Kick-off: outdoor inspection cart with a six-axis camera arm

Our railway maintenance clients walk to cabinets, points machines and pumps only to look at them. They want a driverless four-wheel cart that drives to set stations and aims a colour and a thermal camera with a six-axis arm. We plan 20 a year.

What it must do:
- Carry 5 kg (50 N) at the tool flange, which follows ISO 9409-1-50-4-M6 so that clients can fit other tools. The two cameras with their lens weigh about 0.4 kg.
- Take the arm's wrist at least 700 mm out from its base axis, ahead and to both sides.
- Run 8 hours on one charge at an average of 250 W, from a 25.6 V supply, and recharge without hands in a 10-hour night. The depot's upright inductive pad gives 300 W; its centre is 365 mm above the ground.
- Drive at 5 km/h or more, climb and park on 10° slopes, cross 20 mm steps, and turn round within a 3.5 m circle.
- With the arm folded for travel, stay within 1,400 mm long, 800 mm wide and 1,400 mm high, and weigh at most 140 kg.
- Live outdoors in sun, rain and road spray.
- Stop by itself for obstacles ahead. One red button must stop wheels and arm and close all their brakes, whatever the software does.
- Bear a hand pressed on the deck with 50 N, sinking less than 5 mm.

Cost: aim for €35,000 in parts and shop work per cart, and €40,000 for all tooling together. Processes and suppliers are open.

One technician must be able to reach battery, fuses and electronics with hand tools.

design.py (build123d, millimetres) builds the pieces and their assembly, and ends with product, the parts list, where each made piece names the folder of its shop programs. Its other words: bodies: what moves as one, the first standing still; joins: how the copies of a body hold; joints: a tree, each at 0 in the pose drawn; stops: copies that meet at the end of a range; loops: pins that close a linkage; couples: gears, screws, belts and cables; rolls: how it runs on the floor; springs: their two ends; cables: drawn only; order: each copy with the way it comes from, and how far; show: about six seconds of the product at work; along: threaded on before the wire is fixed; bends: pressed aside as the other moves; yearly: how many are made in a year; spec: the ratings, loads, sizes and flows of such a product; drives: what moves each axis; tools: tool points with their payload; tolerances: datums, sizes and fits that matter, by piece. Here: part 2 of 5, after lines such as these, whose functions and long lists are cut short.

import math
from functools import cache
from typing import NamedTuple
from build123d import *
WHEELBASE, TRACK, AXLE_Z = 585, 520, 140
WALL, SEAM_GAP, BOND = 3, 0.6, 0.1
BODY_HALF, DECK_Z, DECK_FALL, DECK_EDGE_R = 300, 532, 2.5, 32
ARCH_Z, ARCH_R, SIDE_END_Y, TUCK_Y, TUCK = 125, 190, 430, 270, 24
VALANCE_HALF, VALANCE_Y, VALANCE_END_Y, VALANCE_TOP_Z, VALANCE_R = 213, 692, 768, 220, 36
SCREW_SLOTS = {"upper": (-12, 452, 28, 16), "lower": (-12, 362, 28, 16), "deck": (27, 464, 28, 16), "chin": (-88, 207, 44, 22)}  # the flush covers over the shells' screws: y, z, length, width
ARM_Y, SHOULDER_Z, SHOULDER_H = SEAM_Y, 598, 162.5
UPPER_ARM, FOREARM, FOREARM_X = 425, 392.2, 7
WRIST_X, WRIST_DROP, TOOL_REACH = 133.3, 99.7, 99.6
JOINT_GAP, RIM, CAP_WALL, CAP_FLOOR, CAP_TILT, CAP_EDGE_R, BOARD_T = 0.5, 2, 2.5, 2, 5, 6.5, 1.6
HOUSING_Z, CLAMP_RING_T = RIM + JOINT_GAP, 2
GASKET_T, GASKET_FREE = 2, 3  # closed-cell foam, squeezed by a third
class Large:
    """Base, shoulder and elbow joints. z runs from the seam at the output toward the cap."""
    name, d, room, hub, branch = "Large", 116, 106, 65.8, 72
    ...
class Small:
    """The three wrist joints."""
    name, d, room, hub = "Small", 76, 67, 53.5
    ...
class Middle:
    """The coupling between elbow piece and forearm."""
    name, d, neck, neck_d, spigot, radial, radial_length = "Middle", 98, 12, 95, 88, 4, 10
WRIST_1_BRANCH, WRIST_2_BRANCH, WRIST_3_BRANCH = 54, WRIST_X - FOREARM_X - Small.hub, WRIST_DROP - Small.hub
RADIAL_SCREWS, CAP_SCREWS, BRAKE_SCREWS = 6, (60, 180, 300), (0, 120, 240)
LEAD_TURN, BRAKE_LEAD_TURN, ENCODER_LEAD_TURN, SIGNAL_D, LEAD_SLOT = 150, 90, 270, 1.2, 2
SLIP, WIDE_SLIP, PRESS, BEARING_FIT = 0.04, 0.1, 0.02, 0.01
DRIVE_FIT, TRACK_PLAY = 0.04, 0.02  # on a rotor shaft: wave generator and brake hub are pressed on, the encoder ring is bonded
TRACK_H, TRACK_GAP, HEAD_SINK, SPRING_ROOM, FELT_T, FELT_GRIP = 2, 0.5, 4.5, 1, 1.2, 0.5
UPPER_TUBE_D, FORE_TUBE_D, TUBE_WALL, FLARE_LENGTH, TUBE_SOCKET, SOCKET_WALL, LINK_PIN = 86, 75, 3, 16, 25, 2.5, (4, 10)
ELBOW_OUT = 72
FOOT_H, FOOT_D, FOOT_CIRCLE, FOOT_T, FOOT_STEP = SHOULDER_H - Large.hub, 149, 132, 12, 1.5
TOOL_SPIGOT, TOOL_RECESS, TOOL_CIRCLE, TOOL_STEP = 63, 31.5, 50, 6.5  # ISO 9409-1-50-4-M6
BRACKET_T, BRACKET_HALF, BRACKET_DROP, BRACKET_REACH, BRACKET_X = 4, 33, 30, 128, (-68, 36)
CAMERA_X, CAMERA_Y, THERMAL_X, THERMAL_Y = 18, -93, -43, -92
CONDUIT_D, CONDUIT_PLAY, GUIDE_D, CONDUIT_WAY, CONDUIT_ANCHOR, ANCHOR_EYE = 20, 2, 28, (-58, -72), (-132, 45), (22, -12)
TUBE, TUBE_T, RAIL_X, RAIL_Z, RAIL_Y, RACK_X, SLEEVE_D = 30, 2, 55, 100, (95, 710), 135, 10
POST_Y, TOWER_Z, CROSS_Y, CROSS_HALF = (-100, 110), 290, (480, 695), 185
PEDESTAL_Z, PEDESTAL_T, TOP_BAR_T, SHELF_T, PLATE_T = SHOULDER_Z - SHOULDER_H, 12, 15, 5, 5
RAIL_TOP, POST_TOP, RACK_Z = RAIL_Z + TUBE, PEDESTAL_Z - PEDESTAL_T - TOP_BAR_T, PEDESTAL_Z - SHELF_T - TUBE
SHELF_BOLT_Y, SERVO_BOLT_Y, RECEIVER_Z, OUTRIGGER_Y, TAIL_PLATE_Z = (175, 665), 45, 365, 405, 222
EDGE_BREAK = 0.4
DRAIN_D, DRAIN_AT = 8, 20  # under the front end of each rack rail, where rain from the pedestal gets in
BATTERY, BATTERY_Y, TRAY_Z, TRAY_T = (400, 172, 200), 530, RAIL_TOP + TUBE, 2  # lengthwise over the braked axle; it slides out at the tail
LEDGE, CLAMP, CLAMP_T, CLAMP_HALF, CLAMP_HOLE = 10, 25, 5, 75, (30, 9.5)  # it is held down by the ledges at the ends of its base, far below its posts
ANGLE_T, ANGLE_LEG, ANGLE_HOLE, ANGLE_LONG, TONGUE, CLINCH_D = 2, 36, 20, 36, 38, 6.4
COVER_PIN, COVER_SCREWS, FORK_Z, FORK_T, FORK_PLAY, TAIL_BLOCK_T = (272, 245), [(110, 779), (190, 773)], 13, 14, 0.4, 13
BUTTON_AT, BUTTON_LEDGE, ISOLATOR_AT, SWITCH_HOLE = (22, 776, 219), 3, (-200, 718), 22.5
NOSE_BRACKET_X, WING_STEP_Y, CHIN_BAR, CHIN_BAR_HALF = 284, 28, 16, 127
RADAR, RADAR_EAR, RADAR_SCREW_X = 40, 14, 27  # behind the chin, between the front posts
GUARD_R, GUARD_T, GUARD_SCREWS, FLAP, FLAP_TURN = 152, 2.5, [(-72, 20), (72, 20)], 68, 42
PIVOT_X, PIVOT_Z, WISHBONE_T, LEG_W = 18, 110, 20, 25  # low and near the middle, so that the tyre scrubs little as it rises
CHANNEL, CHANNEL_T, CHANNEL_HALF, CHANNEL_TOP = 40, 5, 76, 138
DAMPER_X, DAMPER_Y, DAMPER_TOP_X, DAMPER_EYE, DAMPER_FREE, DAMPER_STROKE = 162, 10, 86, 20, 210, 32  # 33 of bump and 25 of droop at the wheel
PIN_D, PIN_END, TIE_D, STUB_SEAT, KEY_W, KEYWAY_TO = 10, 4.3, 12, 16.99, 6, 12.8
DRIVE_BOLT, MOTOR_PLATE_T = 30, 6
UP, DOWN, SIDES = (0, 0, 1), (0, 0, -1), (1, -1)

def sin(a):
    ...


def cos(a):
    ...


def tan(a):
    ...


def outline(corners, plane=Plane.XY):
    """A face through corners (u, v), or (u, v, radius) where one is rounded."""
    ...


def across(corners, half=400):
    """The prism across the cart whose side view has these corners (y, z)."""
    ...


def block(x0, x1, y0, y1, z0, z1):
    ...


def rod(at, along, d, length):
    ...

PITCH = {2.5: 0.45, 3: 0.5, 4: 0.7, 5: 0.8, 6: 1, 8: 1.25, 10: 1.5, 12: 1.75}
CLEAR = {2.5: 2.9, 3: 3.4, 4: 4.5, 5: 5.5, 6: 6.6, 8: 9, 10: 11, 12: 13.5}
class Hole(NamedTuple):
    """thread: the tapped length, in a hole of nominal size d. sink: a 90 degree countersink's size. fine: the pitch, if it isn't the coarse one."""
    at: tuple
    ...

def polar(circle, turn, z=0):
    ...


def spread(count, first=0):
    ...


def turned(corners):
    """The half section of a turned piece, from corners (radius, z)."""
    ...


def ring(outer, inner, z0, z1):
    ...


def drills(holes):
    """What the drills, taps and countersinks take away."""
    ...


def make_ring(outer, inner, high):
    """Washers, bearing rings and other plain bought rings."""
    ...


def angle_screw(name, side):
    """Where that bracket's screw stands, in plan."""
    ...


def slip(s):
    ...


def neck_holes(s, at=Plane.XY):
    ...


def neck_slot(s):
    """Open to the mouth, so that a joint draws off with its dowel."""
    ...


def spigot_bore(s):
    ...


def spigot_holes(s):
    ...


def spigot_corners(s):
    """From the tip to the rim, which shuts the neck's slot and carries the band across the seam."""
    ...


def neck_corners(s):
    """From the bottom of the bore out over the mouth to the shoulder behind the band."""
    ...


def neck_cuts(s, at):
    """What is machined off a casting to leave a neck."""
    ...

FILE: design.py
# ---------------------------------------------------------------- joint housings and caps
def branch_plane(s, branch):
    return Plane((branch, 0, s.hub), x_dir=UP, z_dir=(1, 0, 0))


def cap_plane(s, lift=0):
    """The slanted face on which the cap sits."""
    return Plane((0, 0, s.hub + (s.cap_low + s.cap_high) / 2), x_dir=(s.d, 0, s.cap_high - s.cap_low), z_dir=(s.cap_low - s.cap_high, 0, s.d)).offset(lift)


def cap_ellipse(s, d, lift):
    """Where diameter d meets the cap's face."""
    plane = cap_plane(s, lift)
    centre = (0, 0, cap_plane(s).origin.Z + lift / plane.z_dir.Z)
    return Wire([Edge.make_ellipse(d / 2 / plane.z_dir.Z, d / 2, Plane(centre, x_dir=plane.x_dir, z_dir=plane.z_dir))])


def tee(s, d, branch_d, z0, z1, x1):
    """Barrel and branch."""
    barrel = Solid.make_cylinder(d / 2, z1 - z0, Plane((0, 0, z0), x_dir=(-1, 0, 0)))
    return barrel + Solid.make_cylinder(branch_d / 2, x1, Plane((0, 0, s.hub), x_dir=UP, z_dir=(1, 0, 0)))


def blend(s, side):
    """Fills the corner between barrel and branch, over or under the branch. Its radius grows from the crotch toward the flanks, where it runs out."""
    sections, sink = [], 0.12
    for turn in range(-87, 88, 6):
        radius = 2 + s.d / 4 * sin(turn) ** 2
        off_branch = Vector(0, sin(turn), side * cos(turn))
        centre = Vector(0, 0, s.hub) + off_branch * ((s.d - 1) / 2 + radius - sink)
        centre += (math.sqrt((s.d / 2 + radius - sink) ** 2 - centre.Y ** 2), 0, 0)
        off_barrel = Vector(centre.X, centre.Y).normalized()
        a, middle, b = (centre - way_.normalized() * radius for way_ in (off_barrel, off_barrel + off_branch, off_branch))
        root = middle + (middle - centre).normalized() * 5
        sections.append(Wire([Edge.make_three_point_arc(a, middle, b), Edge.make_line(b, root), Edge.make_line(root, a)]))
    return Solid.make_loft(sections)


def housing_body(s, z0, z1, x1):
    return tee(s, s.d, s.d - 1, z0, z1, x1).fuse(*[blend(s, side) for side in SIDES])


def housing_room(s, z0, z1, x1, floor):
    """The cored hollow, with the ring left standing that the cartridge is screwed to; floor is the ring's face."""
    r, lean = s.room / 2, (s.room - s.ring_d) / 2 * tan(3)
    root, top = r + 0.1, s.ring_top + lean
    seat = turned([(s.ring_d / 2, floor + lean), (root, floor, 2), (root, floor - 3), (r + 3, floor - 3), (r + 3, top + 3), (root, top + 3), (root, top, 2), (s.ring_d / 2, s.ring_top)])
    return tee(s, 2 * r, s.spigot - 4, z0, z1, x1) - Solid.revolve(seat, 360, Axis.Z)


def housing_holes(s):
    length = s.ring_top - s.ring_z + 2.2
    return [Hole(polar(s.unit_circle, t, s.ring_z), UP, s.unit_screw, length + 2, length) for t in spread(s.unit_count, 180 / s.unit_count)]


@cache
def make_housing(s, branch):
    top, r = s.hub + s.cap_high + 5, s.unit_d / 2
    with BuildPart() as part:
        add(housing_body(s, HOUSING_Z, top, branch))
        add(housing_room(s, -1, top + 1, branch + 1, s.ring_z - 2), mode=Mode.SUBTRACT)
        split(bisect_by=cap_plane(s), keep=Keep.BOTTOM)
        revolve(turned([(0, RIM), (r + 1, RIM), (r, HOUSING_Z + 0.5), (r, s.ring_z), (0, s.ring_z)]), Axis.Z, mode=Mode.SUBTRACT)
        add(neck_cuts(s, branch_plane(s, branch)), mode=Mode.SUBTRACT)
        add(drills(housing_holes(s)), mode=Mode.SUBTRACT)
    return part.part


def board_z(s):
    return s.brake_z + s.post


def cap_seat_z(s):
    """Where the heads of the cap's screws bear."""
    return board_z(s) + BOARD_T + s.top_post + CAP_FLOOR


@cache
def make_cap(s):
    """A bead runs round its foot, and its three screws sit in notches at the rim."""
    crown = Plane((1.5, 0, s.hub + s.cap_top), x_dir=(cos(CAP_TILT), 0, sin(CAP_TILT)), z_dir=(-sin(CAP_TILT), 0, cos(CAP_TILT)))
    lip, seat = GASKET_T + 2, cap_seat_z(s)
    notch = lambda turn, wide, z: (rod((s.post_circle / 2, 0, z), UP, wide, 20) + block(s.post_circle / 2, s.d, -wide / 2, wide / 2, z, z + 20)).rotate(Axis.Z, turn)
    with BuildPart() as dome:
        add(Solid.make_loft([cap_ellipse(s, s.d - 1.5, lip), Wire.make_circle(s.cap_d / 2, crown)], ruled=True))
        fillet(dome.faces().sort_by(Axis.Z)[-1].edges(), CAP_EDGE_R)
    with BuildPart() as part:
        add(Solid.make_loft([cap_ellipse(s, s.d + 1, h) for h in (GASKET_T, lip)], ruled=True))
        fillet(part.faces().sort_by(Axis((0, 0, 0), cap_plane(s).z_dir))[-1].edges(), 0.8)
        add(dome.part)
        add(Solid.make_loft([cap_ellipse(s, s.room + 2, GASKET_T - 0.5), Wire.make_circle(s.cap_d / 2 - CAP_WALL - 1, crown.offset(-CAP_WALL))], ruled=True), mode=Mode.SUBTRACT)
        for turn in CAP_SCREWS:
            add(notch(turn, 10.5, seat - CAP_FLOOR) & Solid.make_loft([cap_ellipse(s, s.room + 3, GASKET_T), Wire.make_circle(s.cap_d / 2 - CAP_WALL - 0.5, crown.offset(0.5 - CAP_WALL))], ruled=True))
            add([rod(polar(s.post_circle, turn, seat), DOWN, CLEAR[3], CAP_FLOOR), notch(turn, 7, seat)], mode=Mode.SUBTRACT)
    return part.part


@cache
def make_gasket(s):
    slant = cap_plane(s).z_dir.Z
    with BuildPart() as part:
        with BuildSketch():
            Ellipse((s.d - 1) / 2 / slant, (s.d - 1) / 2)
            Ellipse(s.room / 2 / slant, s.room / 2, mode=Mode.SUBTRACT)
        extrude(amount=GASKET_FREE)
    return part.part


# ---------------------------------------------------------------- the cartridge inside each joint
def unit_turns(s):
    return spread(s.unit_count, 180 / s.unit_count)


def motor_case_holes(s):
    return [*[Hole(polar(s.unit_circle, t, s.case_z), UP, CLEAR[s.unit_screw], s.ring_z - s.case_z + 0.5) for t in unit_turns(s)],
            *[Hole(polar(s.post_circle, t, s.plate_z), DOWN, 3, 11, 9) for t in CAP_SCREWS]]


def bearing_seat(bearing):
    """The outer rings slide in, so that nothing is pressed through the balls."""
    return bearing[1] + 2 * BEARING_FIT


@cache
def make_motor_case(s):
    seat, wide = bearing_seat(s.bearing), s.bearing[2]
    flange, stator = (s.unit_d - slip(s)) / 2, (s.stator_d + SLIP) / 2
    with BuildPart() as part:
        revolve(turned([(seat / 2 - 1.5, s.case_z), (flange - 0.3, s.case_z), (flange, s.case_z + 0.3), (flange, s.ring_z - 0.5), (flange - 0.5, s.ring_z), (s.case_d / 2, s.ring_z),
                        (s.case_d / 2, s.plate_z - 0.5), (s.case_d / 2 - 0.5, s.plate_z), (stator + 0.5, s.plate_z), (stator, s.plate_z - 0.5), (stator, s.stator_z),
                        (stator - 2, s.stator_z), (stator - 2, s.bearing_z + wide), (seat / 2 + 0.5, s.bearing_z + wide), (seat / 2, s.bearing_z + wide - 0.5),
                        (seat / 2, s.bearing_z), (seat / 2 - 1.5, s.bearing_z)]), Axis.Z)
        add(drills(motor_case_holes(s)), mode=Mode.SUBTRACT)
    return part.part


def bearing_plate_holes(s):
    thick = s.brake_z - s.plate_z
    return [*[Hole(polar(s.post_circle, t, s.brake_z), DOWN, CLEAR[3], thick + 0.5) for t in CAP_SCREWS],
            *[Hole(polar(s.brake_circle, t, s.brake_z), DOWN, s.brake_screw, thick + 4.5, thick + 3.2) for t in BRAKE_SCREWS],
            Hole(polar(2 * s.lead_r, LEAD_TURN, s.brake_z), DOWN, s.lead_d + 1, thick + 2.5)]


@cache
def make_bearing_plate(s):
    seat, wide, lip = bearing_seat(s.bearing), s.bearing[2] + SPRING_ROOM, s.bearing[0] / 2 + 1
    z, pilot = s.plate_z - 2, s.stator_d / 2
    with BuildPart() as part:
        revolve(turned([(seat / 2 + 0.5, z), (pilot - 0.5, z), (pilot, z + 0.5), (pilot, s.plate_z), (s.case_d / 2, s.plate_z), (s.case_d / 2, s.brake_z - 0.5), (s.case_d / 2 - 0.5, s.brake_z),
                        (lip, s.brake_z), (lip, z + wide), (seat / 2, z + wide), (seat / 2, z + 0.5)]), Axis.Z)
        add(drills(bearing_plate_holes(s)), mode=Mode.SUBTRACT)
        add(block(s.lead_r, s.case_d, -s.lead_d / 2, s.lead_d / 2, z, s.brake_z).rotate(Axis.Z, LEAD_TURN), mode=Mode.SUBTRACT)  # the motor's lead is laid in from the edge
    return part.part


@cache
def make_bearing_spring(s):
    """Presses the rear bearing's outer ring toward the front one, and follows it as the case warms."""
    outer, inner, high, t = s.bearing[1] / 2 - 0.2, s.bearing[0] / 2 + 1.5, SPRING_ROOM + 0.2, 0.3
    with BuildPart() as part:
        revolve(turned([(outer, 0), (outer, t), (inner, high), (inner, high - t)]), Axis.Z)
    return part.part


@cache
def make_lead_sleeve(s):
    """Slid down the lead into the plate's hole and set in silicone."""
    return make_ring(s.lead_d + 1 - BOND, s.lead_d, s.brake_z - s.plate_z + 2)


def shaft_top(s):
    return s.encoder_z + TRACK_GAP + TRACK_H


def shaft_seats(s):
    """The diameters that are ground, to h6: for the H7 bores of wave generator and brake hub, and for the two bearings."""
    return s.bearing[0] - 1 + DRIVE_FIT, s.bearing[0] + BEARING_FIT


@cache
def make_rotor_shaft(s):
    wide = s.bearing[2]
    end, journal, middle = (d / 2 for d in (*shaft_seats(s), s.shaft_d))
    front, rear, relief = s.bearing_z + wide, s.plate_z - 2, (s.bearing[0] - WIDE_SLIP) / 2
    with BuildPart() as part:
        revolve(turned([(s.shaft_bore / 2, s.web + 1), (end - 0.3, s.web + 1), (end, s.web + 1.3), (end, s.spline_z + 4), (relief, s.spline_z + 4),
                        (relief, s.bearing_z - 1), (journal, s.bearing_z - 0.5), (journal, front), (middle - 0.3, front), (middle, front + 0.3), (middle, s.stator_top - 2), (middle + 1.5, s.stator_top - 2), (middle + 1.5, s.stator_top), (middle, s.stator_top), (middle, rear),
                        (journal, rear), (journal, s.brake_z + 2), (end, s.brake_z + 2), (end, shaft_top(s) - 0.3), (end - 0.3, shaft_top(s)), (s.shaft_bore / 2, shaft_top(s))]), Axis.Z)
    return part.part


def output_flange_holes(s):
    return [*spigot_holes(s), *[Hole(polar(s.out_circle, t, -2), UP, CLEAR[s.out_screw], s.web + 2.5) for t in spread(s.out_count)]]


def seal_z(s):
    return (HOUSING_Z + s.collar) / 2


@cache
def make_output_flange(s):
    collar, groove, half = s.unit_d / 2 - 0.2, s.unit_d / 2 - 0.85 * s.cord, 0.68 * s.cord
    pilot, bore = (s.spline_d + SLIP) / 2, s.tube_d / 2 + 1
    with BuildPart() as part:
        revolve(turned([*spigot_corners(s), (collar, RIM), (collar, seal_z(s) - half), (groove, seal_z(s) - half), (groove, seal_z(s) + half), (collar, seal_z(s) + half),
                        (collar, s.collar - 0.3), (collar - 0.3, s.collar), (pilot + 0.5, s.collar), (pilot, s.collar - 0.5), (pilot, s.web), (bore, s.web), (bore, -2), (spigot_bore(s) / 2, -2)]), Axis.Z)
        add(drills(output_flange_holes(s)), mode=Mode.SUBTRACT)
    return part.part


def make_clamp_ring():
    """Steel under the heads of the large output flange's screws."""
    s = Large
    with BuildPart() as part:
        with BuildSketch():
            Circle(s.out_circle / 2 + 5)
            Circle(s.out_circle / 2 - 6, mode=Mode.SUBTRACT)
            with PolarLocations(s.out_circle / 2, s.out_count):
                Circle(CLEAR[s.out_screw] / 2, mode=Mode.SUBTRACT)
        extrude(amount=CLAMP_RING_T)
    return part.part


@cache
def make_cable_tube(s):
    """Pressed into the output flange up to its collar. Encoder ring and bearing are pressed on its tip, against a shoulder, and can be drawn off."""
    r, bore, tip, shoulder = s.tube_d / 2, s.tube_bore / 2, (s.tube_bearing[0] + BEARING_FIT) / 2, shaft_top(s) + TRACK_GAP
    seat, track = r + 1 + PRESS, tip + PRESS
    with BuildPart() as part:
        revolve(turned([(bore + 0.5, -4), (r + 3, -4), (r + 3, -2), (seat, -2), (seat, s.web - 0.3), (seat - 0.3, s.web), (r, s.web), (r, shoulder), (track, shoulder), (track, shoulder + TRACK_H),
                        (tip, shoulder + TRACK_H + TRACK_GAP), (tip, s.encoder_top - 0.2), (tip - 0.2, s.encoder_top), (bore + 0.4, s.encoder_top), (bore, s.encoder_top - 0.4), (bore, -3.5)]), Axis.Z)
    return part.part


@cache
def make_output_track(s):
    bore = s.tube_bearing[0]
    with BuildPart() as part:
        add([ring(s.track_d, bore, 0, TRACK_H), ring(bore + 2, bore, TRACK_H, TRACK_H + TRACK_GAP)])
    return part.part


@cache
def make_stator(s):
    """Laminations with a potted winding head on top."""
    r, gap = s.stator_d / 2, s.gap_d / 2 + 0.4
    with BuildPart() as part:
        revolve(turned([(gap, s.stator_z), (r, s.stator_z), (r, s.stator_top - 4), (r - 1.5, s.stator_top - 4), (r - 1.5, s.stator_top, 1), (gap + 1, s.stator_top, 1), (gap + 1, s.stator_top - 4), (gap, s.stator_top - 4)]), Axis.Z)
    return part.part


@cache
def make_rotor(s):
    with BuildPart() as part:
        add(ring(s.gap_d, s.shaft_d + SLIP, s.stator_z + 1, s.stator_top - 2))
    return part.part


@cache
def make_wave_generator(s):
    bore, cam = (s.bearing[0] - 1) / 2, s.cup_d / 2 - 0.9
    with BuildPart() as part:
        revolve(turned([(bore, s.web + 1), (cam, s.web + 1), (cam, s.spline_z), (bore + 4, s.spline_z), (bore + 4, s.spline_z + 4), (bore, s.spline_z + 4)]), Axis.Z)
    return part.part


@cache
def make_flexspline(s):
    r, rim = s.cup_d / 2, s.race_d / 2 + 0.5
    with BuildPart() as part:
        revolve(turned([(r - 0.7, s.web + 1), (r, s.web + 1), (r, s.hat_z + 0.7), (rim, s.hat_z + 0.7), (rim, s.hat_z), (s.unit_d / 2 - 0.1, s.hat_z), (s.unit_d / 2 - 0.1, s.case_z),
                        (rim, s.case_z), (rim, s.hat_z + 1.4), (r - 0.7, s.hat_z + 1.4)]), Axis.Z)
        add([rod(polar(s.unit_circle, t, s.hat_z), UP, CLEAR[s.unit_screw], 5) for t in unit_turns(s)], mode=Mode.SUBTRACT)
    return part.part


@cache
def make_circular_spline(s):
    with BuildPart() as part:
        add(ring(s.spline_d, s.cup_d + 0.4, s.web, s.spline_z))
        add([rod(polar(s.out_circle, t, s.web), UP, CLEAR[s.out_screw], 15) for t in spread(s.out_count)], mode=Mode.SUBTRACT)
    return part.part


def race_corners(s, play):
    """The crossed rollers' track, which the inner ring carries."""
    z, r = (s.spline_z + s.hat_z) / 2, s.race_d / 2 + play
    return [(r, z - 2), (r + 2, z), (r, z + 2)]


def inner_ring_holes(s):
    return [Hole(polar(s.out_circle, t, s.spline_z), UP, s.out_screw, 10, 9.5) for t in spread(s.out_count)]


@cache
def make_inner_ring(s):
    with BuildPart() as part:
        revolve(turned([(s.cup_d / 2 + 1, s.spline_z), (s.race_d / 2, s.spline_z), *race_corners(s, 0), (s.race_d / 2, s.hat_z), (s.cup_d / 2 + 1, s.hat_z)]), Axis.Z)
        add(drills(inner_ring_holes(s)), mode=Mode.SUBTRACT)
    return part.part


@cache
def make_outer_ring(s):
    r, outer = s.race_d / 2 + 0.05, (s.unit_d - SLIP) / 2
    with BuildPart() as part:
        revolve(turned([(outer, s.spline_z), (r, s.spline_z), *race_corners(s, 0.05), (r, s.hat_z), (outer, s.hat_z)]), Axis.Z)
        add([rod(polar(s.unit_circle, t, s.spline_z), UP, CLEAR[s.unit_screw], 20) for t in unit_turns(s)], mode=Mode.SUBTRACT)
    return part.part


def rear_cuts(s):
    """Screw holes and the notch for the motor's lead, through brake and encoder."""
    notch = block(s.lead_r - s.lead_d, s.brake_d, -s.lead_d, s.lead_d, s.brake_z, s.encoder_top).rotate(Axis.Z, LEAD_TURN)
    return [notch, *[rod(polar(s.brake_circle, t, s.brake_z), UP, CLEAR[s.brake_screw], 30) for t in BRAKE_SCREWS]]


@cache
def make_brake(s):
    hub = s.bearing[0] + 2
    with BuildPart() as part:
        add(ring(s.brake_d, hub + 0.6, s.brake_z, s.encoder_z))
        add([ring(s.brake_circle - 5, hub, s.brake_z + 2.8, s.brake_z + 5.2), *rear_cuts(s)], mode=Mode.SUBTRACT)
    return part.part


@cache
def make_brake_disc(s):
    bore = s.bearing[0] - 1
    with BuildPart() as part:
        add(ring(bore + 3, bore, s.brake_z + 2, s.encoder_z + 0.5))
        add(ring(s.brake_circle - 6, bore, s.brake_z + 3, s.brake_z + 5))
    return part.part


@cache
def make_encoder_head(s):
    """The cable tube's bearing centres it on the rings before its screws are tightened."""
    with BuildPart() as part:
        add(ring(s.brake_d, bearing_seat(s.tube_bearing), s.encoder_z, s.encoder_top))
        add([rod((0, 0, s.encoder_top - s.tube_bearing[2]), DOWN, s.track_d + 1, 10), *rear_cuts(s)], mode=Mode.SUBTRACT)
        add([rod(polar(s.brake_circle, t, s.encoder_top - HEAD_SINK), UP, 2 * s.brake_screw, 5) for t in BRAKE_SCREWS], mode=Mode.SUBTRACT)
    return part.part


def board_notch(s):
    """The flat on the side of the branch, past which the arm's cable leaves."""
    return s.board_d / 2 - 2 * s.lead_d


PEG_D, PEG_BACK, PEG_PITCH = 3, 4.6, 10.7  # pegs of the six-way Micro-Fit 3.0 bus sockets
WRIST_PORT = (-20.5, -20.5)  # mouth of the large board's fused outlet, which at the elbow feeds the wrists


def lead_ways(s):
    """For each lead: the hole in the board that it rises through, the mouth of its socket, and its diameter."""
    ways = {"motor": (s.lead_r, LEAD_TURN, s.motor_swing, s.lead_d), "brake": (s.brake_d / 2 + 5, BRAKE_LEAD_TURN, 180, SIGNAL_D), "encoder": (s.lead_r, ENCODER_LEAD_TURN, -90, SIGNAL_D)}
    holes = {name: polar(2 * r, turn)[:2] for name, (r, turn, _, _) in ways.items()}
    reach = lambda d: max(3.3 * d, 6)
    return {name: (holes[name], (holes[name][0] + reach(d) * cos(turn + swing), holes[name][1] + reach(d) * sin(turn + swing)), d) for name, (_, turn, swing, d) in ways.items()}


@cache
def make_joint_board(s):
    with BuildPart() as part:
        with BuildSketch():
            Circle(s.board_d / 2)
            Circle(s.board_bore / 2, mode=Mode.SUBTRACT)
            with Locations((board_notch(s) + 10, 0)):
                Rectangle(20, s.board_d, mode=Mode.SUBTRACT)
            with Locations(*[polar(s.post_circle, t) for t in CAP_SCREWS]):
                Circle(1.6, mode=Mode.SUBTRACT)
            for hole, _, d in lead_ways(s).values():
                with Locations(Plane(hole, x_dir=hole, z_dir=UP)):
                    Circle(d + 0.5, mode=Mode.SUBTRACT)
                    Rectangle(s.board_d / 2, max(d, LEAD_SLOT), align=(Align.MIN, Align.CENTER), mode=Mode.SUBTRACT)  # the lead is laid in from the edge, with its plug on
            if s is Large:
                with Locations(*[(x - PEG_BACK, y * PEG_PITCH / 2) for x in (-s.tube_port, s.branch_port) for y in SIDES]):
                    Circle(PEG_D / 2, mode=Mode.SUBTRACT)
        extrude(amount=BOARD_T)
    return part.part


# ---------------------------------------------------------------- foot, links and tool flange
def foot_holes():
    return [*neck_holes(Large), *[Hole(polar(FOOT_CIRCLE, t, FOOT_T - FOOT_H), DOWN, CLEAR[8], FOOT_T + 0.5) for t in spread(4, 45)],
            *[Hole(polar(FOOT_CIRCLE, t, FOOT_T - FOOT_H), DOWN, 8.1, FOOT_T + 0.5) for t in (0, 180)]]


def make_foot():
    """An O-ring in the step of its bore seals it on the pedestal."""
    s, r = Large, Large.d / 2
    with BuildPart() as part:
        revolve(turned([*neck_corners(s), (r, -s.neck), (r, FOOT_T - FOOT_H, 1), (FOOT_D / 2 - 1, FOOT_T - FOOT_H), (FOOT_D / 2, FOOT_T - FOOT_H - 1), (FOOT_D / 2, -FOOT_H),
                        (s.unit_d / 2, -FOOT_H), (s.unit_d / 2, FOOT_STEP - FOOT_H), (s.spigot / 2 - 1, FOOT_STEP - FOOT_H), (s.spigot / 2 - 1, -s.neck - 1)]), Axis.Z)
        add([neck_slot(s), *drills(foot_holes())], mode=Mode.SUBTRACT)
    return part.part


def flange_length(s):
    return 2 if s is Small else FLARE_LENGTH


def link_pin_hole(s, d, z):
    """For the flush dowel that clocks a flange in its tube, on the side that faces the other link."""
    turn = 0 if s is Middle else 180
    return Hole(polar(d, turn, z), polar(-2, turn), LINK_PIN[0], LINK_PIN[1] + 1, reamed=True)


def tube_flange_holes(s, tube_d):
    return [*spigot_holes(s), link_pin_hole(s, tube_d - 2 * (SOCKET_WALL + BOND), flange_length(s) + TUBE_SOCKET / 2)]


@cache
def make_tube_flange(s, tube_d):
    """Bonded and pinned into the end of a link's tube; its spigot enters a neck."""
    length, plug, r = flange_length(s), tube_d / 2 - SOCKET_WALL - BOND, tube_d / 2
    bore = min(r - 2 * TUBE_WALL, spigot_bore(s) / 2)
    flare = [] if s is Small else [(s.d / 2 - 0.5, RIM), (s.d / 2 - 0.5, RIM + 1.5), (r, length - 4, 6), (r, length)]
    step = [(bore, 0), (spigot_bore(s) / 2, 0)] if bore < spigot_bore(s) / 2 else []
    with BuildPart() as part:
        revolve(turned([*spigot_corners(s), *flare, (plug, length), (plug, length + TUBE_SOCKET - 1), (plug - 0.6, length + TUBE_SOCKET),
                        (bore, length + TUBE_SOCKET), *step]), Axis.Z)
        add(drills(tube_flange_holes(s, tube_d)), mode=Mode.SUBTRACT)
    return part.part


UPPER_TUBE = UPPER_ARM - 2 * (Large.branch + FLARE_LENGTH)
FORE_TUBE = FOREARM - ELBOW_OUT - FLARE_LENGTH - WRIST_1_BRANCH - flange_length(Small)
ELBOW_DROP = Large.branch - FOREARM_X


def link_tube_holes(s, d, length):
    return [link_pin_hole(s, d, z) for z in (TUBE_SOCKET / 2, length - TUBE_SOCKET / 2)]


def make_link_tube(s, d, length):
    """Both ends are bored for the flanges; s is the coupling at its root."""
    r, seat, bore, deep = d / 2, d / 2 - SOCKET_WALL, d / 2 - TUBE_WALL, TUBE_SOCKET + 1
    end = [(bore, deep + 0.5), (seat, deep), (seat, 0.3), (seat + 0.3, 0), (r, 0)]
    with BuildPart() as part:
        revolve(turned([*end, *[(x, length - z) for x, z in end[::-1]]]), Axis.Z)
        add(drills(link_tube_holes(s, d, length)), mode=Mode.SUBTRACT)
    return part.part


def elbow_plane():
    return Plane((ELBOW_OUT, 0, -ELBOW_DROP), x_dir=UP, z_dir=(1, 0, 0))


def elbow_body(start_d, end_d, start_more, end_more):
    """The bend from the elbow joint into the forearm, with a straight stub at each end."""
    pivot, sections = Vector(ELBOW_OUT - Middle.neck, 0, -Large.neck), []
    for step in range(7):
        turn, share = 15 * step, (1 - cos(30 * step)) / 2
        out = Vector(-cos(turn), 0, -sin(turn))
        reach = pivot.X + (ELBOW_DROP - Large.neck - pivot.X) * share
        sections.append(Wire.make_circle((start_d + (end_d - start_d) * share) / 2, Plane(pivot + out * reach, x_dir=-out, z_dir=(sin(turn), 0, -cos(turn)))))
    stubs = [Solid.extrude(Face(sections[0]), (0, 0, Large.neck + start_more)), Solid.extrude(Face(sections[-1]), (Middle.neck + end_more, 0, 0))]
    return Solid.make_loft(sections).fuse(*stubs)


def elbow_room(start_more, end_more):
    return elbow_body(Large.spigot - 4, Middle.spigot - 4, start_more, end_more)


def make_elbow():
    with BuildPart() as part:
        add(elbow_body(Large.d - 1, Middle.d - 1, 0, 0))
        add(elbow_room(1, 1), mode=Mode.SUBTRACT)
        add([*neck_cuts(Large, Plane.XY), *neck_cuts(Middle, elbow_plane())], mode=Mode.SUBTRACT)
    return part.part


TOOL_Z, SOCKET_Z = Small.hub - TOOL_REACH, -19


def tool_flange_holes():
    return [*neck_holes(Small), *[Hole(polar(TOOL_CIRCLE, t, TOOL_Z), UP, 6, 13, 10) for t in spread(4, 45)], Hole((TOOL_CIRCLE / 2, 0, TOOL_Z), UP, 6, 7, reamed=True),
            Hole((Small.d / 2, 0, SOCKET_Z), (-1, 0, 0), 8, 11.5, 9.2)]


def make_tool_flange():
    s, r, face = Small, Small.d / 2, TOOL_Z + TOOL_STEP
    with BuildPart() as part:
        revolve(turned([(0, face + 11), (r - 6, face + 11), (r - 6, -s.neck - 1), *neck_corners(s), (r, -s.neck), (r, face + 2), (r - 2, face), (TOOL_SPIGOT / 2, face), (TOOL_SPIGOT / 2, TOOL_Z + 1),
                        (TOOL_SPIGOT / 2 - 1, TOOL_Z), (TOOL_RECESS / 2 + 0.5, TOOL_Z), (TOOL_RECESS / 2, TOOL_Z + 0.5), (TOOL_RECESS / 2, face), (0, face)]), Axis.Z)
        add([neck_slot(s), *drills(tool_flange_holes())], mode=Mode.SUBTRACT)
    return part.part


def make_tool_socket():
    with BuildPart() as part:
        revolve(turned([(0, -9), (4, -9), (4, 0), (5.5, 0), (5.5, 2), (4, 2), (4, 7), (2.8, 7), (2.8, 1), (0, 1)]), Axis.Z)
    return part.part


def make_socket_cap():
    with BuildPart() as part:
        revolve(turned([(0, 7.5), (4, 7.5), (4, 2), (5.5, 2), (5.5, 9, 1), (0, 9)]), Axis.Z)
    return part.part


# ---------------------------------------------------------------- camera head: origin at the tool flange's face, axes as the cart's
CAMERA_FEET = [(CAMERA_X, CAMERA_Y + dy) for dy in (-12, 12)]
THERMAL_FEET = [(THERMAL_X, THERMAL_Y + dy) for dy in (-16, 16)]
CAMERA_PLUGS, PLUG_H, LEAD_D, LEAD_CLAMP_Y = [(CAMERA_X, CAMERA_Y + 42), (THERMAL_X + 8, THERMAL_Y + 42)], 26, 4, -40
LEAD_CLAMPS = [(x, LEAD_CLAMP_Y) for x, _ in CAMERA_PLUGS]


def camera_bracket_holes():
    return [*[Hole((x, -BRACKET_T, z), (0, 1, 0), CLEAR[6], BRACKET_T + 0.5) for x, z, _ in (polar(TOOL_CIRCLE, t) for t in spread(4, 45))],
            Hole((0, -BRACKET_T, TOOL_CIRCLE / 2), (0, 1, 0), 6.1, BRACKET_T + 0.5),
            *[Hole((x, y, -BRACKET_DROP - BRACKET_T), UP, CLEAR[4], BRACKET_T + 0.5, sink=2.24 * 4) for x, y in THERMAL_FEET + LEAD_CLAMPS]]


def camera_table():
    """The bracket's table in plan, from the end of its bend."""
    start, (right, left) = -2 * BRACKET_T, BRACKET_X
    return [(BRACKET_HALF, start), (BRACKET_HALF, -24), (left, -55, 10), (left, -BRACKET_REACH, 6), (right, -BRACKET_REACH, 6), (right, -55, 10), (-BRACKET_HALF, -24), (-BRACKET_HALF, start)]


def make_camera_bracket():
    t, low = BRACKET_T, -BRACKET_DROP - BRACKET_T
    with BuildPart() as part:
        with BuildSketch(Plane.XZ):
            Circle(BRACKET_HALF)
            Rectangle(2 * BRACKET_HALF, BRACKET_DROP - t, align=(Align.CENTER, Align.MAX))
            split(bisect_by=Plane.XZ.offset(BRACKET_DROP - t), keep=Keep.BOTTOM)
        extrude(amount=t)
        revolve(outline([(-BRACKET_HALF, 0), (BRACKET_HALF, 0), (BRACKET_HALF, -t), (-BRACKET_HALF, -t)], Plane.XY.offset(t - BRACKET_DROP)), Axis((0, -2 * t, t - BRACKET_DROP), (-1, 0, 0)), 90)
        extrude(outline(camera_table(), Plane.XY.offset(low)), amount=t, dir=UP)
        add([*drills(camera_bracket_holes()), *[rod((x, y, low), UP, CLEAR[4], t) for x, y in CAMERA_FEET]], mode=Mode.SUBTRACT)
    return part.part


def camera_feet(pitch):
    return [Hole((0, y, 0), UP, 4, 7.5, 7) for y in (-pitch, pitch)]


def make_camera():
    """A 29 mm machine-vision camera on its foot."""
    with BuildPart() as part:
        add([block(-14.5, 14.5, -21, 21, 6.5, 35.5), block(-12, 12, -18, 18, 0, 6.5)])
        chamfer([e for e in part.edges().filter_by(Axis.Y) if e.length > 40], 2)
        add([block(-7, 7, 21, 42, PLUG_H - 6, PLUG_H + 6), rod((0, 21, 13), (0, 1, 0), 10, 28)])
        add([*drills(camera_feet(12)), rod((0, -21, 21), (0, 1, 0), 25.4, 4)], mode=Mode.SUBTRACT)
    return part.part

def make_lens():
    with BuildPart() as part:
        revolve(turned([(0, -4), (12.7, -4), (12.7, 0), (15, 0), (15, 8), (17, 8), (17, 18), (16, 18), (16, 22), (17, 22), (17, 32), (16, 32), (16, 36), (18, 38), (18, 50), (15, 50), (13, 44), (0, 46)]), Axis.Z)
        add([rod((x, 0, z), (1, 0, 0), d, length) for z in (13, 27) for x, d, length in ((16, 2, 3), (18.5, 4, 4))])  # thumb screws for iris and focus
    return part.part


def make_thermal_camera():
    with BuildPart() as part:
        add(block(-22, 22, -28, 28, 0, 42))
        chamfer(part.edges().filter_by(Axis.Y), 4)
        add([rod((0, -28, 21), (0, -1, 0), 36, 10), rod((0, -38, 21), (0, -1, 0), 28, 12), block(-10, 10, -22, 4, 42, 46), rod((8, 28, PLUG_H), (0, 1, 0), 9, 14)])
        add([*drills(camera_feet(16)), rod((0, -50, 21), (0, 1, 0), 20, 4)], mode=Mode.SUBTRACT)
    return part.part


def make_lead_clamp():
    """Grips a camera's lead just behind its plug, and takes the conduit's pull."""
    with BuildPart() as part:
        add([rod((0, 0, 0), UP, 7, PLUG_H), rod((0, -4, PLUG_H), (0, 1, 0), 2 * LEAD_D, 8)])
        add([rod((0, -4, PLUG_H), (0, 1, 0), LEAD_D, 8), *drills(camera_feet(0)[:1])], mode=Mode.SUBTRACT)
    return part.part


def tie_loop(s):
    """From a joint's axis to the middle of the conduit that is tied to it."""
    return s.d / 2 + 2.5 + (CONDUIT_D + CONDUIT_PLAY) / 2


@cache
def make_conduit_tie(s):
    """A strap round a joint's band, with a loop that the conduit slides in."""
    r, bore = s.d / 2 + 0.5, (CONDUIT_D + CONDUIT_PLAY) / 2
    with BuildPart() as part:
        add([ring(2 * r + 3, 2 * r, -2.5, 2.5), block(-r - 7, -r - 1, -4, 4, -3.5, 3.5)])
        revolve(outline([(tie_loop(s) + x, *rest) for x, *rest in ((bore, -3, 1), (bore + 1.5, -3), (bore + 1.5, 3), (bore, 3, 1))]), Axis((tie_loop(s), 0, 0), (0, 1, 0)))
    return part.part


def make_conduit_guide():
    """Bonded into the pedestal."""
    bore, r, top = (CONDUIT_D + CONDUIT_PLAY) / 2, GUIDE_D / 2, PEDESTAL_T + 8
    with BuildPart() as part:
        revolve(turned([(bore, 0, 2), (r, 0), (r, PEDESTAL_T), (r + 4, PEDESTAL_T), (r + 4, top, 1), (bore, top, 5)]), Axis.Z)
    return part.part


def make_conduit_clamp():
    """Holds the conduit's fixed end under the pedestal."""
    x, z = ANCHOR_EYE
    with BuildPart() as part:
        add([block(-7, x, -7, 7, -2, 0), rod((x, -7, z - 0.5), (0, 1, 0), CONDUIT_D + 4, 14)])
        add([rod((x, -7, z), (0, 1, 0), CONDUIT_D, 14), rod((0, 0, 0), DOWN, CLEAR[5], 2)], mode=Mode.SUBTRACT)
    return part.part


# ---------------------------------------------------------------- frame
TUBES = {"Rail": RAIL_Y[1] - RAIL_Y[0], "Rail tie": RACK_X - RAIL_X, "Front post": POST_TOP - RAIL_Z, "Rear post": POST_TOP - RAIL_TOP, "Tower tube": POST_Y[1] - POST_Y[0] - TUBE,
         "Cross tube": 2 * CROSS_HALF, "Rack post": RACK_Z - RAIL_TOP - TUBE, "Rack rail": RAIL_Y[1] - POST_Y[1] - TUBE / 2}


def tube_holes(name):
    """Holes for crush sleeves through both walls, a drain in the rack rails, or a vent in a tube that is welded shut."""
    start = {"Tower tube": POST_Y[0], "Rack rail": POST_Y[1]}.get(name, 0) + TUBE / 2
    bolts = {"Front post": [RECEIVER_Z - RAIL_Z], "Tower tube": [y - start for y in (-SERVO_BOLT_Y, SERVO_BOLT_Y)], "Rack rail": [y - start for y in SHELF_BOLT_Y]}
    drain = [Hole((0, -TUBE / 2, DRAIN_AT), (0, 1, 0), DRAIN_D, TUBE_T + 1)] if name == "Rack rail" else []
    if name in bolts:
        return [*[Hole((0, TUBE / 2, z), (0, -1, 0), SLEEVE_D + 0.2, TUBE + 0.5) for z in bolts[name]], *drain]
    return [] if name == "Rail" else [Hole((0, TUBE / 2, TUBES[name] / 2), (0, -1, 0), 4, TUBE_T + 1)]


def make_frame_tube(name):
    with BuildPart() as part:
        with BuildSketch():
            RectangleRounded(TUBE, TUBE, TUBE_T + 1)
            RectangleRounded(TUBE - 2 * TUBE_T, TUBE - 2 * TUBE_T, 1, mode=Mode.SUBTRACT)
        extrude(amount=TUBES[name])
        if tube_holes(name):
            add(drills(tube_holes(name)), mode=Mode.SUBTRACT)
    return part.part


def make_crush_sleeve():
    """Welded into a tube and dressed flush, it takes the bolt's pull."""
    return make_ring(SLEEVE_D, SLEEVE_D - 3, TUBE)


def make_tube_plug():
    with BuildPart() as part:
        with BuildSketch():
            RectangleRounded(TUBE, TUBE, TUBE_T + 1)
        extrude(amount=2.5)
        with BuildSketch():
            RectangleRounded(TUBE - 2 * TUBE_T + 2 * PRESS, TUBE - 2 * TUBE_T + 2 * PRESS, 1.5)
            RectangleRounded(TUBE - 4 * TUBE_T, TUBE - 4 * TUBE_T, 1, mode=Mode.SUBTRACT)
        extrude(amount=-11)
    return part.part


@cache
def make_grommet(hole, thick):
    r, bore = hole / 2, hole / 2 - 2
    with BuildPart() as part:
        revolve(turned([(bore, -3), (r + 0.5, -3), (r + 2, 0), (r, 0), (r, thick), (r + 3, thick), (r + 3, thick + 3, 1.5), (bore, thick + 3)]), Axis.Z)
    return part.part


def tapped(spots, d, thick):
    return [Hole((x, y, thick), DOWN, d, thick + 3 * PITCH[d], thick + 2 * PITCH[d]) for x, y in spots]


def plate(corners, thick, cut=(), holes=()):
    """A flat piece: its outline, round openings (x, y, d) that the laser cuts, and holes that are drilled."""
    with BuildPart() as part:
        with BuildSketch():
            add(outline(corners))
            for x, y, d in cut:
                with Locations((x, y)):
                    Circle(d / 2, mode=Mode.SUBTRACT)
        extrude(amount=thick)
        if holes:
            add(drills(holes), mode=Mode.SUBTRACT)
    return part.part


def mirrored(corners):
    return [*corners, *[(-c[0], *c[1:]) for c in corners[::-1]]]


def oblong(half_x, y0, y1, radius=3):
    return mirrored([(half_x, y0, radius), (half_x, y1, radius)])


def top_bar_holes():
    return tapped([(s * 20, 0) for s in SIDES], 8, TOP_BAR_T)


def make_top_bar():
    return plate(oblong(RAIL_X + TUBE / 2 + 3, -TUBE / 2, TUBE / 2), TOP_BAR_T, holes=top_bar_holes())


def foot_spot(turn):
    x, y, _ = polar(FOOT_CIRCLE, turn)
    return (x, y + ARM_Y)


def pedestal_holes():
    return [*tapped([foot_spot(t) for t in spread(4, 45)], 8, PEDESTAL_T), *[Hole((*foot_spot(t), PEDESTAL_T), DOWN, 8, PEDESTAL_T + 2, reamed=True) for t in (0, 180)],
            *tapped([CONDUIT_ANCHOR, *[angle_screw("side front", s) for s in SIDES]], 5, PEDESTAL_T), Hole((0, ARM_Y, PEDESTAL_T), DOWN, 12, PEDESTAL_T + 4.5, PEDESTAL_T + 3, fine=GLAND_PITCH),
            *[Hole((s * 20, y, PEDESTAL_T), DOWN, CLEAR[8], PEDESTAL_T + 1) for s in SIDES for y in POST_Y]]


def make_pedestal_plate():
    """Carries the arm and shuts its foot, with a gland for its cable; its wings carry nose and side panels."""
    front, back, tip, seat = POST_Y[0] - TUBE / 2, POST_Y[1] + 12, BODY_HALF - 8, NOSE_BRACKET_X - PLATE_T
    corners = mirrored([(95, front, 15), (95, -10, 15), (seat, -16), (seat, WING_STEP_Y), (tip, WING_STEP_Y, 3), (tip, 62, 5), (95, 62, 15), (95, back, 15)])
    return plate(corners, PEDESTAL_T, [(*CONDUIT_WAY, GUIDE_D + 2 * BOND)], pedestal_holes())


def nose_bracket_holes():
    return tapped([SCREW_SLOTS[name][:2] for name in ("upper", "lower", "deck")], 5, PLATE_T)


def make_nose_bracket():
    """Seen from the side, in the cart's y and z. Welded in the step of the pedestal's wing, it takes the screws of nose and deck."""
    (y, low), (deck_y, high) = SCREW_SLOTS["lower"][:2], SCREW_SLOTS["deck"][:2]
    corners = [(y - 11, low - 16, 8), (y + 11, low - 16, 8), (WING_STEP_Y, PEDESTAL_Z - 24, 10), (WING_STEP_Y, PEDESTAL_Z + 10, 5), (deck_y + 15, high - 8, 5), (deck_y + 15, high + 10, 5), (y - 11, high + 10, 8)]
    return plate(corners, PLATE_T, holes=nose_bracket_holes())


def chin_bar_holes():
    return [*[Hole((s * CHIN_BAR_HALF, 0, 0), (-s, 0, 0), 5, 12, 9) for s in SIDES], *[Hole((s * RADAR_SCREW_X, -CHIN_BAR / 2, 0), (0, 1, 0), 4, 11, 8) for s in SIDES]]


def make_chin_bar():
    """Across the front posts; the chin is screwed to its ends, and the radar to its front."""
    with BuildPart() as part:
        Box(2 * CHIN_BAR_HALF, CHIN_BAR, CHIN_BAR)
        add(drills(chin_bar_holes()), mode=Mode.SUBTRACT)
    return part.part


def make_radar():
    """Watches the way ahead through the chin's plastic skin; z runs forward from the chin bar"""
    with BuildPart() as part:
        Box(RADAR, RADAR, RADAR, align=(Align.CENTER, Align.CENTER, Align.MIN))
        fillet(part.edges().filter_by(Axis.Z), 4)
        Box(RADAR + 2 * RADAR_EAR, CHIN_BAR, UNIT_FOOT, align=(Align.CENTER, Align.CENTER, Align.MIN))
        add([rod((s * RADAR_SCREW_X, 0, 0), UP, CLEAR[4], UNIT_FOOT) for s in SIDES], mode=Mode.SUBTRACT)
    return part.part


LUG_EYE = (DAMPER_TOP_X - RAIL_X - TUBE / 2, 1)


def damper_lug_holes():
    return [Hole((*LUG_EYE, PLATE_T), DOWN, PIN_D, PLATE_T + 2, reamed=True)]


def make_damper_lug():
    """Wraps the tower tube; the origin is on the tube's lower outer edge."""
    x, z = LUG_EYE
    return plate([(4 - TUBE, 0), (4 - TUBE, -7, 3), (x + 12, z - 14, 10), (x + 12, z + 9, 10), (5, TUBE - 4, 3), (0, TUBE - 4), (0, 0)], PLATE_T, holes=damper_lug_holes())


def pivot_lug_holes():
    return [Hole((s * PIVOT_X, CHANNEL / 2, CHANNEL_TOP - PIVOT_Z), (0, -1, 0), PIN_D, CHANNEL + 2, reamed=True) for s in SIDES]


def make_pivot_lug():
    """A channel across the frame, drawn on its back; it takes one leg of each wishbone in double shear."""
    with BuildPart() as part:
        with BuildSketch(Plane.YZ):
            Rectangle(CHANNEL, CHANNEL, align=(Align.CENTER, Align.MIN))
            with Locations((0, CHANNEL_T)):
                Rectangle(CHANNEL - 2 * CHANNEL_T, CHANNEL, align=(Align.CENTER, Align.MIN), mode=Mode.SUBTRACT)
        extrude(amount=CHANNEL_HALF, both=True)
        add(drills(pivot_lug_holes()), mode=Mode.SUBTRACT)
    return part.part


def motor_plate_holes():
    return tapped(GUARD_SCREWS, 5, MOTOR_PLATE_T)


def make_motor_plate():
    """Seen from the side: x along the cart from the rear axle, y up from it; the drive's boss drops into the slot."""
    x0, x1 = CROSS_Y[0] - TUBE / 2 - 5 - WHEELBASE, CROSS_Y[1] + TUBE / 2 - WHEELBASE
    corners = [(x0, -15, 4), (-50, -45, 10), (50, -45, 10), (x1, -15, 4), (x1, 25, 4), (50, 45, 10), (18.2, 45, 2), (18.2, -18.2, 18), (-18.2, -18.2, 18), (-18.2, 45, 2), (-50, 45, 10), (x0, 25, 4)]
    return plate(corners, MOTOR_PLATE_T, [(a * DRIVE_BOLT, b * DRIVE_BOLT, CLEAR[8]) for a in SIDES for b in SIDES], motor_plate_holes())


def make_mudguard(side):
    """Keeps the rear tyre's spray from the battery and the shelf; origin on the axle, at the motor plate's outer face."""
    wide, r, t = BODY_HALF - CROSS_HALF - MOTOR_PLATE_T, GUARD_R, GUARD_T
    low, tail, step_y = 10, TAIL_PLATE_Z + 16 - AXLE_Z, VALANCE_Y - 2 - WHEELBASE
    root = [polar(2 * radius, FLAP_TURN)[:2] for radius in (r - t, r)]  # a flap beside the valance leads the spray down to the hem, and ends 30 mm off the tread
    flap = [*root, *[(y + FLAP * cos(FLAP_TURN), z - FLAP * sin(FLAP_TURN)) for y, z in root[::-1]]]
    with BuildPart() as part:
        revolve(outline([(0, 58), (t, 58), (t, r - t, 4), (wide - t, r - t), (wide - t, r - 8), (wide, r - 8), (wide, r, 2), (0, r, 6)], Plane.XZ), Axis.X)
        add(across([(-r, low), (step_y, low), (step_y, tail), (r, tail), (r, r + 1), (-r, r + 1)]), mode=Mode.INTERSECT)
        extrude(outline(flap, Plane.YZ.offset(wide)), amount=BODY_HALF - VALANCE_HALF - 3, dir=(-1, 0, 0))
        add([rod((0, y, z), (1, 0, 0), CLEAR[5], t) for y, z in GUARD_SCREWS], mode=Mode.SUBTRACT)
        if side < 0:
            mirror(about=Plane.YZ, mode=Mode.REPLACE)
    return part.part


def outrigger_holes():
    return tapped([angle_screw("side low", s) for s in SIDES], 5, PLATE_T)


def outrigger_outline():
    x, y = angle_screw("side low", 1)
    return outline(mirrored([(x + 19, y - 14, 2), (x + 19 - 28 * tan(TUCK), y + 14, 2)]))


def make_outrigger():
    with BuildPart() as part:
        extrude(outrigger_outline(), amount=PLATE_T, dir=UP)
        chamfer([e for face in part.faces().filter_by(Axis.Z) for e in face.edges()], EDGE_BREAK)
        add(drills(outrigger_holes()), mode=Mode.SUBTRACT)
    return part.part


def make_tail_plate():
    """The left one, notched round its rack post; turned over, it serves the right. It ends inside the valance, clear of the tyre."""
    inner, outer, front, post = BATTERY[1] / 2 + 9, VALANCE_HALF - 12, CROSS_Y[1], TUBE / 2
    corners = [(inner, front, 3), (RACK_X - post - 0.2, front), (RACK_X - post - 0.2, front + post), (RACK_X + post + 0.2, front + post), (RACK_X + post + 0.2, front), (outer, front, 5),
               (outer, COVER_SCREWS[1][1] + 8, 5), (inner, COVER_SCREWS[0][1] + 9, 5)]
    return plate(corners, PLATE_T, [(x, y, CLEAR[5]) for x, y in [*COVER_SCREWS, angle_screw("valance", 1)]])


def make_isolator():
    """z = 0 behind its panel, with the knob toward -z."""
    with BuildPart() as part:
        revolve(turned([(0, -20), (10, -20), (10, -14), (11, -14), (11, 0), (24, 0), (24, 50, 4), (0, 50)]), Axis.Z)
        add(block(-10, 10, -3.5, 3.5, -36, -20))
    return part.part


def make_push_button():
    with BuildPart() as part:
        revolve(turned([(0, -40), (9.5, -40), (9.5, -14), (11, -14), (11, 0), (15, 0), (15, 12, 2), (11, 12), (11, 16, 2), (0, 16)]), Axis.Z)
    return part.part


TRAY_HALF, TRAY_WIDE, TRAY_LIP = BATTERY[0] / 2 + 0.5 + CLAMP, BATTERY[1] / 2 + 2 * TRAY_T + 0.5, 22
TRAY_NUTS = [(a * (TRAY_HALF - CLAMP_HOLE[1]), b * CLAMP_HOLE[0]) for a in SIDES for b in SIDES]


def make_battery_tray():
    w, t = TRAY_WIDE, TRAY_T
    with BuildPart() as part:
        extrude(outline([(-w, TRAY_LIP), (-w, 0, 2 * t), (w, 0, 2 * t), (w, TRAY_LIP), (w - t, TRAY_LIP), (w - t, t, t), (t - w, t, t), (t - w, TRAY_LIP)], Plane.YZ), amount=TRAY_HALF, both=True)
        add([rod((x, y, 0), UP, CLINCH_D, t) for x, y in TRAY_NUTS], mode=Mode.SUBTRACT)
    return part.part


def battery_clamp_holes():
    return [Hole((s * CLAMP_HOLE[0], CLAMP_HOLE[1], 0), UP, CLEAR[5], CLAMP_T + 0.5) for s in SIDES]


def make_battery_clamp():
    """An angle, drawn on its back. One leg stands on the tray, and two screws draw the other down on the battery's ledge."""
    with BuildPart() as part:
        add(across([(0, 0), (CLAMP, 0), (CLAMP, CLAMP_T), (CLAMP_T, CLAMP_T), (CLAMP_T, CLAMP), (0, CLAMP)], CLAMP_HALF))
        add(drills(battery_clamp_holes()), mode=Mode.SUBTRACT)
    return part.part


BATTERY_POSTS, TERMINAL_H, TAB_T = [(BATTERY[0] / 2 - 20, s * 30) for s in SIDES], 8, 3
TERMINAL_Z = TRAY_Z + TRAY_T + BATTERY[2] + TERMINAL_H


def terminal_holes():
    return [Hole((x, y, BATTERY[2] + TERMINAL_H), DOWN, 8, 13, 12) for x, y in BATTERY_POSTS]


def make_battery():
    long, wide, high = BATTERY
    with BuildPart() as part:
        Box(long, wide, high, align=(Align.CENTER, Align.CENTER, Align.MIN))
        fillet(part.edges().filter_by(Axis.Z), 8)
        Box(long + 2 * LEDGE, 2 * CLAMP_HALF, CLAMP - CLAMP_T, align=(Align.CENTER, Align.CENTER, Align.MIN))
        chamfer([part.faces().sort_by(Axis.X)[k].edges().sort_by(Axis.Z)[-1] for k in (0, -1)], 2)
        add([rod((x, y, high), UP, 18, TERMINAL_H) for x, y in BATTERY_POSTS])
        add(drills(terminal_holes()), mode=Mode.SUBTRACT)
    return part.part


def make_terminal(reach, high):
    """A tab on a battery post, with its covered body on one side."""
    with BuildPart() as part:
        add([block(-14, 10, -10, 10, 0, TAB_T), block(-reach, -14, -12, 12, 0, high)])
        add(rod((0, 0, 0), UP, CLEAR[8], TAB_T), mode=Mode.SUBTRACT)
    return part.part


def make_terminal_boot():
    """Covers post, tab and screw down to the battery's lid, and grips the screw's head."""
    low, top = 0.5 - TERMINAL_H, TAB_T + 10.5
    with BuildPart() as part:
        add(block(-14, 13, -13, 13, low, top))
        fillet([e for e in part.edges() if e.center().X > -14 and e.center().Z > low], 3)
        add([block(-14, 10.5, -10.5, 10.5, low, TAB_T + 0.5), rod((0, 0, 0), UP, 12.6, top - 2.5)], mode=Mode.SUBTRACT)
    return part.part


# The units on the shelf: (places, width, length, height, ribs)
UNITS = {"Arm controller": ([(122, 320)], 209, 176, 82, 0), "Computer": ([(-125, 310)], 180, 150, 60, 11), "Wheel driver": ([(-155, 490)], 130, 100, 40, 8), "48 V converter": ([(155, 510)], 130, 110, 50, 8),
         "12 V converter": ([(165, 640)], 80, 50, 30, 5), "Contactor": ([(-195, 642), (-125, 642)], 50, 50, 60, 0), "Precharge resistor": ([(-115, 579)], 40, 14, 15, 0), "Safety relay": ([(0, 508)], 96, 70, 50, 0)}
UNIT_FOOT, POWER_BOARD, POWER_BOARD_AT = 4, (140, 72), (0, 608)
# The power board's sockets, and the side of its box on which each one's cable leaves: (x, y, turn)
POWER_PORTS = {"computer": (-44, -19, 270), "right lamp": (-21, -19, 270), "eye": (0, -19, 270), "left lamp": (21, -19, 270), "safety relay": (44, -19, 270), "converter": (50, 3, 0),
               "plus": (-50, 24, 90), "minus": (-26, 24, 90), "power button": (-2, 24, 90), "tail lamp": (22, 24, 90), "beacon": (46, 24, 90), "contactor 1": (-55, -8, 180), "contactor 2": (-55, 13, 180)}
BOX_WALL, BOX_FLOOR, BOX_H, LID_T, BOX_BOARD_Z, GLAND_Z, GLAND_PITCH = 4, 3, 86, 4, 11, 72, 1.5
BOX_X, BOX_Y = (size / 2 + 5 + BOX_WALL for size in POWER_BOARD)
BOX_FEET, LID_SCREWS = [(s * (BOX_X + 7), s * 25) for s in SIDES], [(a * (BOX_X + 5), b * (BOX_Y - 9)) for a in SIDES for b in SIDES]
SHELF_WAYS = [(-11, 431, 48), (-20, 185, 34), (-222, 577, 34)]


def unit_feet(name):
    _, wide, long, _, _ = UNITS[name]
    return [(x, s * (long / 2 + 7)) for s in SIDES for x in ((0,) if wide < 100 else (12 - wide / 2, wide / 2 - 12))]


def unit_screws():
    return [(x + dx, y + dy) for name in UNITS for x, y in UNITS[name][0] for dx, dy in unit_feet(name)]


def make_unit(name):
    _, wide, long, high, ribs = UNITS[name]
    with BuildPart() as part:
        Box(wide, long, high, align=(Align.CENTER, Align.CENTER, Align.MIN))
        fillet(part.edges().filter_by(Axis.Z), 4)
        add(block(-wide / 2, wide / 2, -long / 2 - 14, long / 2 + 14, 0, UNIT_FOOT))
        add([rod((x, y, 0), UP, CLEAR[4], UNIT_FOOT) for x, y in unit_feet(name)], mode=Mode.SUBTRACT)
        if ribs:
            with Locations((0, 0, high)):
                with GridLocations(wide / (ribs + 1), 0, ribs, 1):
                    Box(0.6 * wide / (ribs + 1), long, 20, mode=Mode.SUBTRACT)
    return part.part


def power_board_holes():
    return [(a * (POWER_BOARD[0] / 2 - 5), b * (POWER_BOARD[1] / 2 - 5)) for a in SIDES for b in SIDES]


def make_power_board():
    wide, long = POWER_BOARD
    return plate(oblong(wide / 2, -long / 2, long / 2), BOARD_T, [(x, y, 3.2) for x, y in power_board_holes()])


def box_wall(x, y, turn, z=GLAND_Z):
    """On the outside of the board's box, abreast of (x, y); z points outward."""
    out = Vector(polar(2, turn))
    return Plane((out.X * BOX_X, y, z) if turn % 180 == 0 else (x, out.Y * BOX_Y, z), x_dir=UP, z_dir=out)


BOX_VENT = (0, -18, 0)


def make_board_box():
    """Shuts the power board and its plugs off from the bay, which is open to the road. Each cable has a gland, and gets its plug housing inside."""
    with BuildPart() as part:
        extrude(outline(oblong(BOX_X, -BOX_Y, BOX_Y, BOX_WALL + 1)), amount=BOX_H, dir=UP)
        for spots, z0, z1 in ((BOX_FEET, 0, UNIT_FOOT), (LID_SCREWS, BOX_H - 14, BOX_H)):
            with BuildSketch(Plane.XY.offset(z0)):
                with Locations(*[(x - math.copysign(6, x), y) for x, y in spots]):
                    SlotOverall(24, 12)
            extrude(amount=z1 - z0)
        extrude(outline(oblong(BOX_X - BOX_WALL, BOX_WALL - BOX_Y, BOX_Y - BOX_WALL, 1), Plane.XY.offset(BOX_FLOOR)), amount=BOX_H, dir=UP, mode=Mode.SUBTRACT)
        add([rod((x, y, 0), UP, 9, BOX_BOARD_Z) for x, y in power_board_holes()])
        add([*[rod((x, y, BOX_BOARD_Z), DOWN, 4, 7) for x, y in power_board_holes()], *[rod((x, y, BOX_H), DOWN, 6, 11) for x, y in LID_SCREWS], *[rod((x, y, 0), UP, CLEAR[4], UNIT_FOOT) for x, y in BOX_FEET],
             *[box_wall(*port_) * rod((0, 0, 0), DOWN, 12.3, BOX_WALL) for port_ in [*POWER_PORTS.values(), BOX_VENT]]], mode=Mode.SUBTRACT)
    return part.part


def make_box_gasket():
    with BuildPart() as part:
        with BuildSketch():
            RectangleRounded(2 * BOX_X, 2 * BOX_Y, BOX_WALL + 1)
            RectangleRounded(2 * (BOX_X - BOX_WALL), 2 * (BOX_Y - BOX_WALL), 1, mode=Mode.SUBTRACT)
        extrude(amount=GASKET_FREE)
    return part.part


def make_box_lid():
    """Four pads set the gasket's squeeze, and a rib inside the box's rim keeps the long edges straight."""
    wide, long = (2 * (half - BOX_WALL - 0.5) for half in (BOX_X, BOX_Y))
    with BuildPart() as part:
        with BuildSketch():
            RectangleRounded(2 * BOX_X, 2 * BOX_Y, BOX_WALL + 1)
            with Locations(*[(x - math.copysign(6, x), y) for x, y in LID_SCREWS]):
                SlotOverall(24, 12)
        extrude(amount=LID_T)
        with BuildSketch():
            RectangleRounded(wide, long, 1)
            Rectangle(wide - 6, long - 6, mode=Mode.SUBTRACT)
        extrude(amount=-GASKET_T - 4)
        add([rod((x, y, 0), DOWN, 9, GASKET_T) for x, y in LID_SCREWS])
        add([rod((x, y, LID_T), DOWN, CLEAR[5], LID_T + GASKET_T) for x, y in LID_SCREWS], mode=Mode.SUBTRACT)
    return part.part


def shelf_holes():
    return [*tapped(unit_screws(), 4, SHELF_T), *tapped([(POWER_BOARD_AT[0] + x, POWER_BOARD_AT[1] + y) for x, y in BOX_FEET], 4, SHELF_T),
            *tapped([angle_screw(name, s) for name in ("deck", "side rear") for s in SIDES], 5, SHELF_T), *tapped([(s * COVER_PIN[0], COVER_PIN[1]) for s in SIDES], 6, SHELF_T)]


def make_shelf():
    """An ear at its right rear corner carries the isolator."""
    tip, half, end, (x, y) = BODY_HALF - 8, 245, 690, ISOLATOR_AT
    side = [(half, 300, 20), (tip, 258, 10), (tip, 145, 5)]
    corners = [*mirrored(side), (-half, y + 32, 20), (x + 35, y + 32, 20), (x + 35, end, 10), (half, end, 20)]
    return plate(corners, SHELF_T, [*SHELF_WAYS, (x, y, SWITCH_HOLE), *[(s * RAIL_X, y, CLEAR[6]) for s in SIDES for y in SHELF_BOLT_Y]], shelf_holes())


def cover_pin_holes():
    """For a bar to screw it in by."""
    return [Hole((0, PIN_D, FORK_Z / 2), (0, -1, 0), 4, 2 * PIN_D + 2)]


def make_cover_pin():
    r, head = PIN_D / 2, FORK_Z + FORK_T + FORK_PLAY
    with BuildPart() as part:
        revolve(turned([(0, -8), (2.3, -8), (3, -7.3), (3, -1.6), (2.2, -1.6), (2.2, 0), (2 * r, 0), (2 * r, FORK_Z), (r, FORK_Z), (r, head), (2 * r, head), (2 * r, head + 3), (2 * r - 1, head + 4), (0, head + 4)]), Axis.Z)
        add(drills(cover_pin_holes()), mode=Mode.SUBTRACT)
    return part.part


def receiver_holes():
    return [Hole((s * RAIL_X, 0, 0), UP, 6, 13, 12) for s in SIDES]


def make_charge_receiver():
    with BuildPart() as part:
        Box(200, 84, 30, align=(Align.CENTER, Align.CENTER, Align.MIN))
        chamfer(part.edges().filter_by(Axis.Z), 14)
        add(drills(receiver_holes()), mode=Mode.SUBTRACT)
    return part.part


# ---------------------------------------------------------------- front suspension
DAMPER_FROM, DAMPER_TO = Vector(DAMPER_X, DAMPER_Y, PIVOT_Z), Vector(DAMPER_TOP_X, DAMPER_Y, TOWER_Z + LUG_EYE[1])
DAMPER_LENGTH = (DAMPER_TO - DAMPER_FROM).length
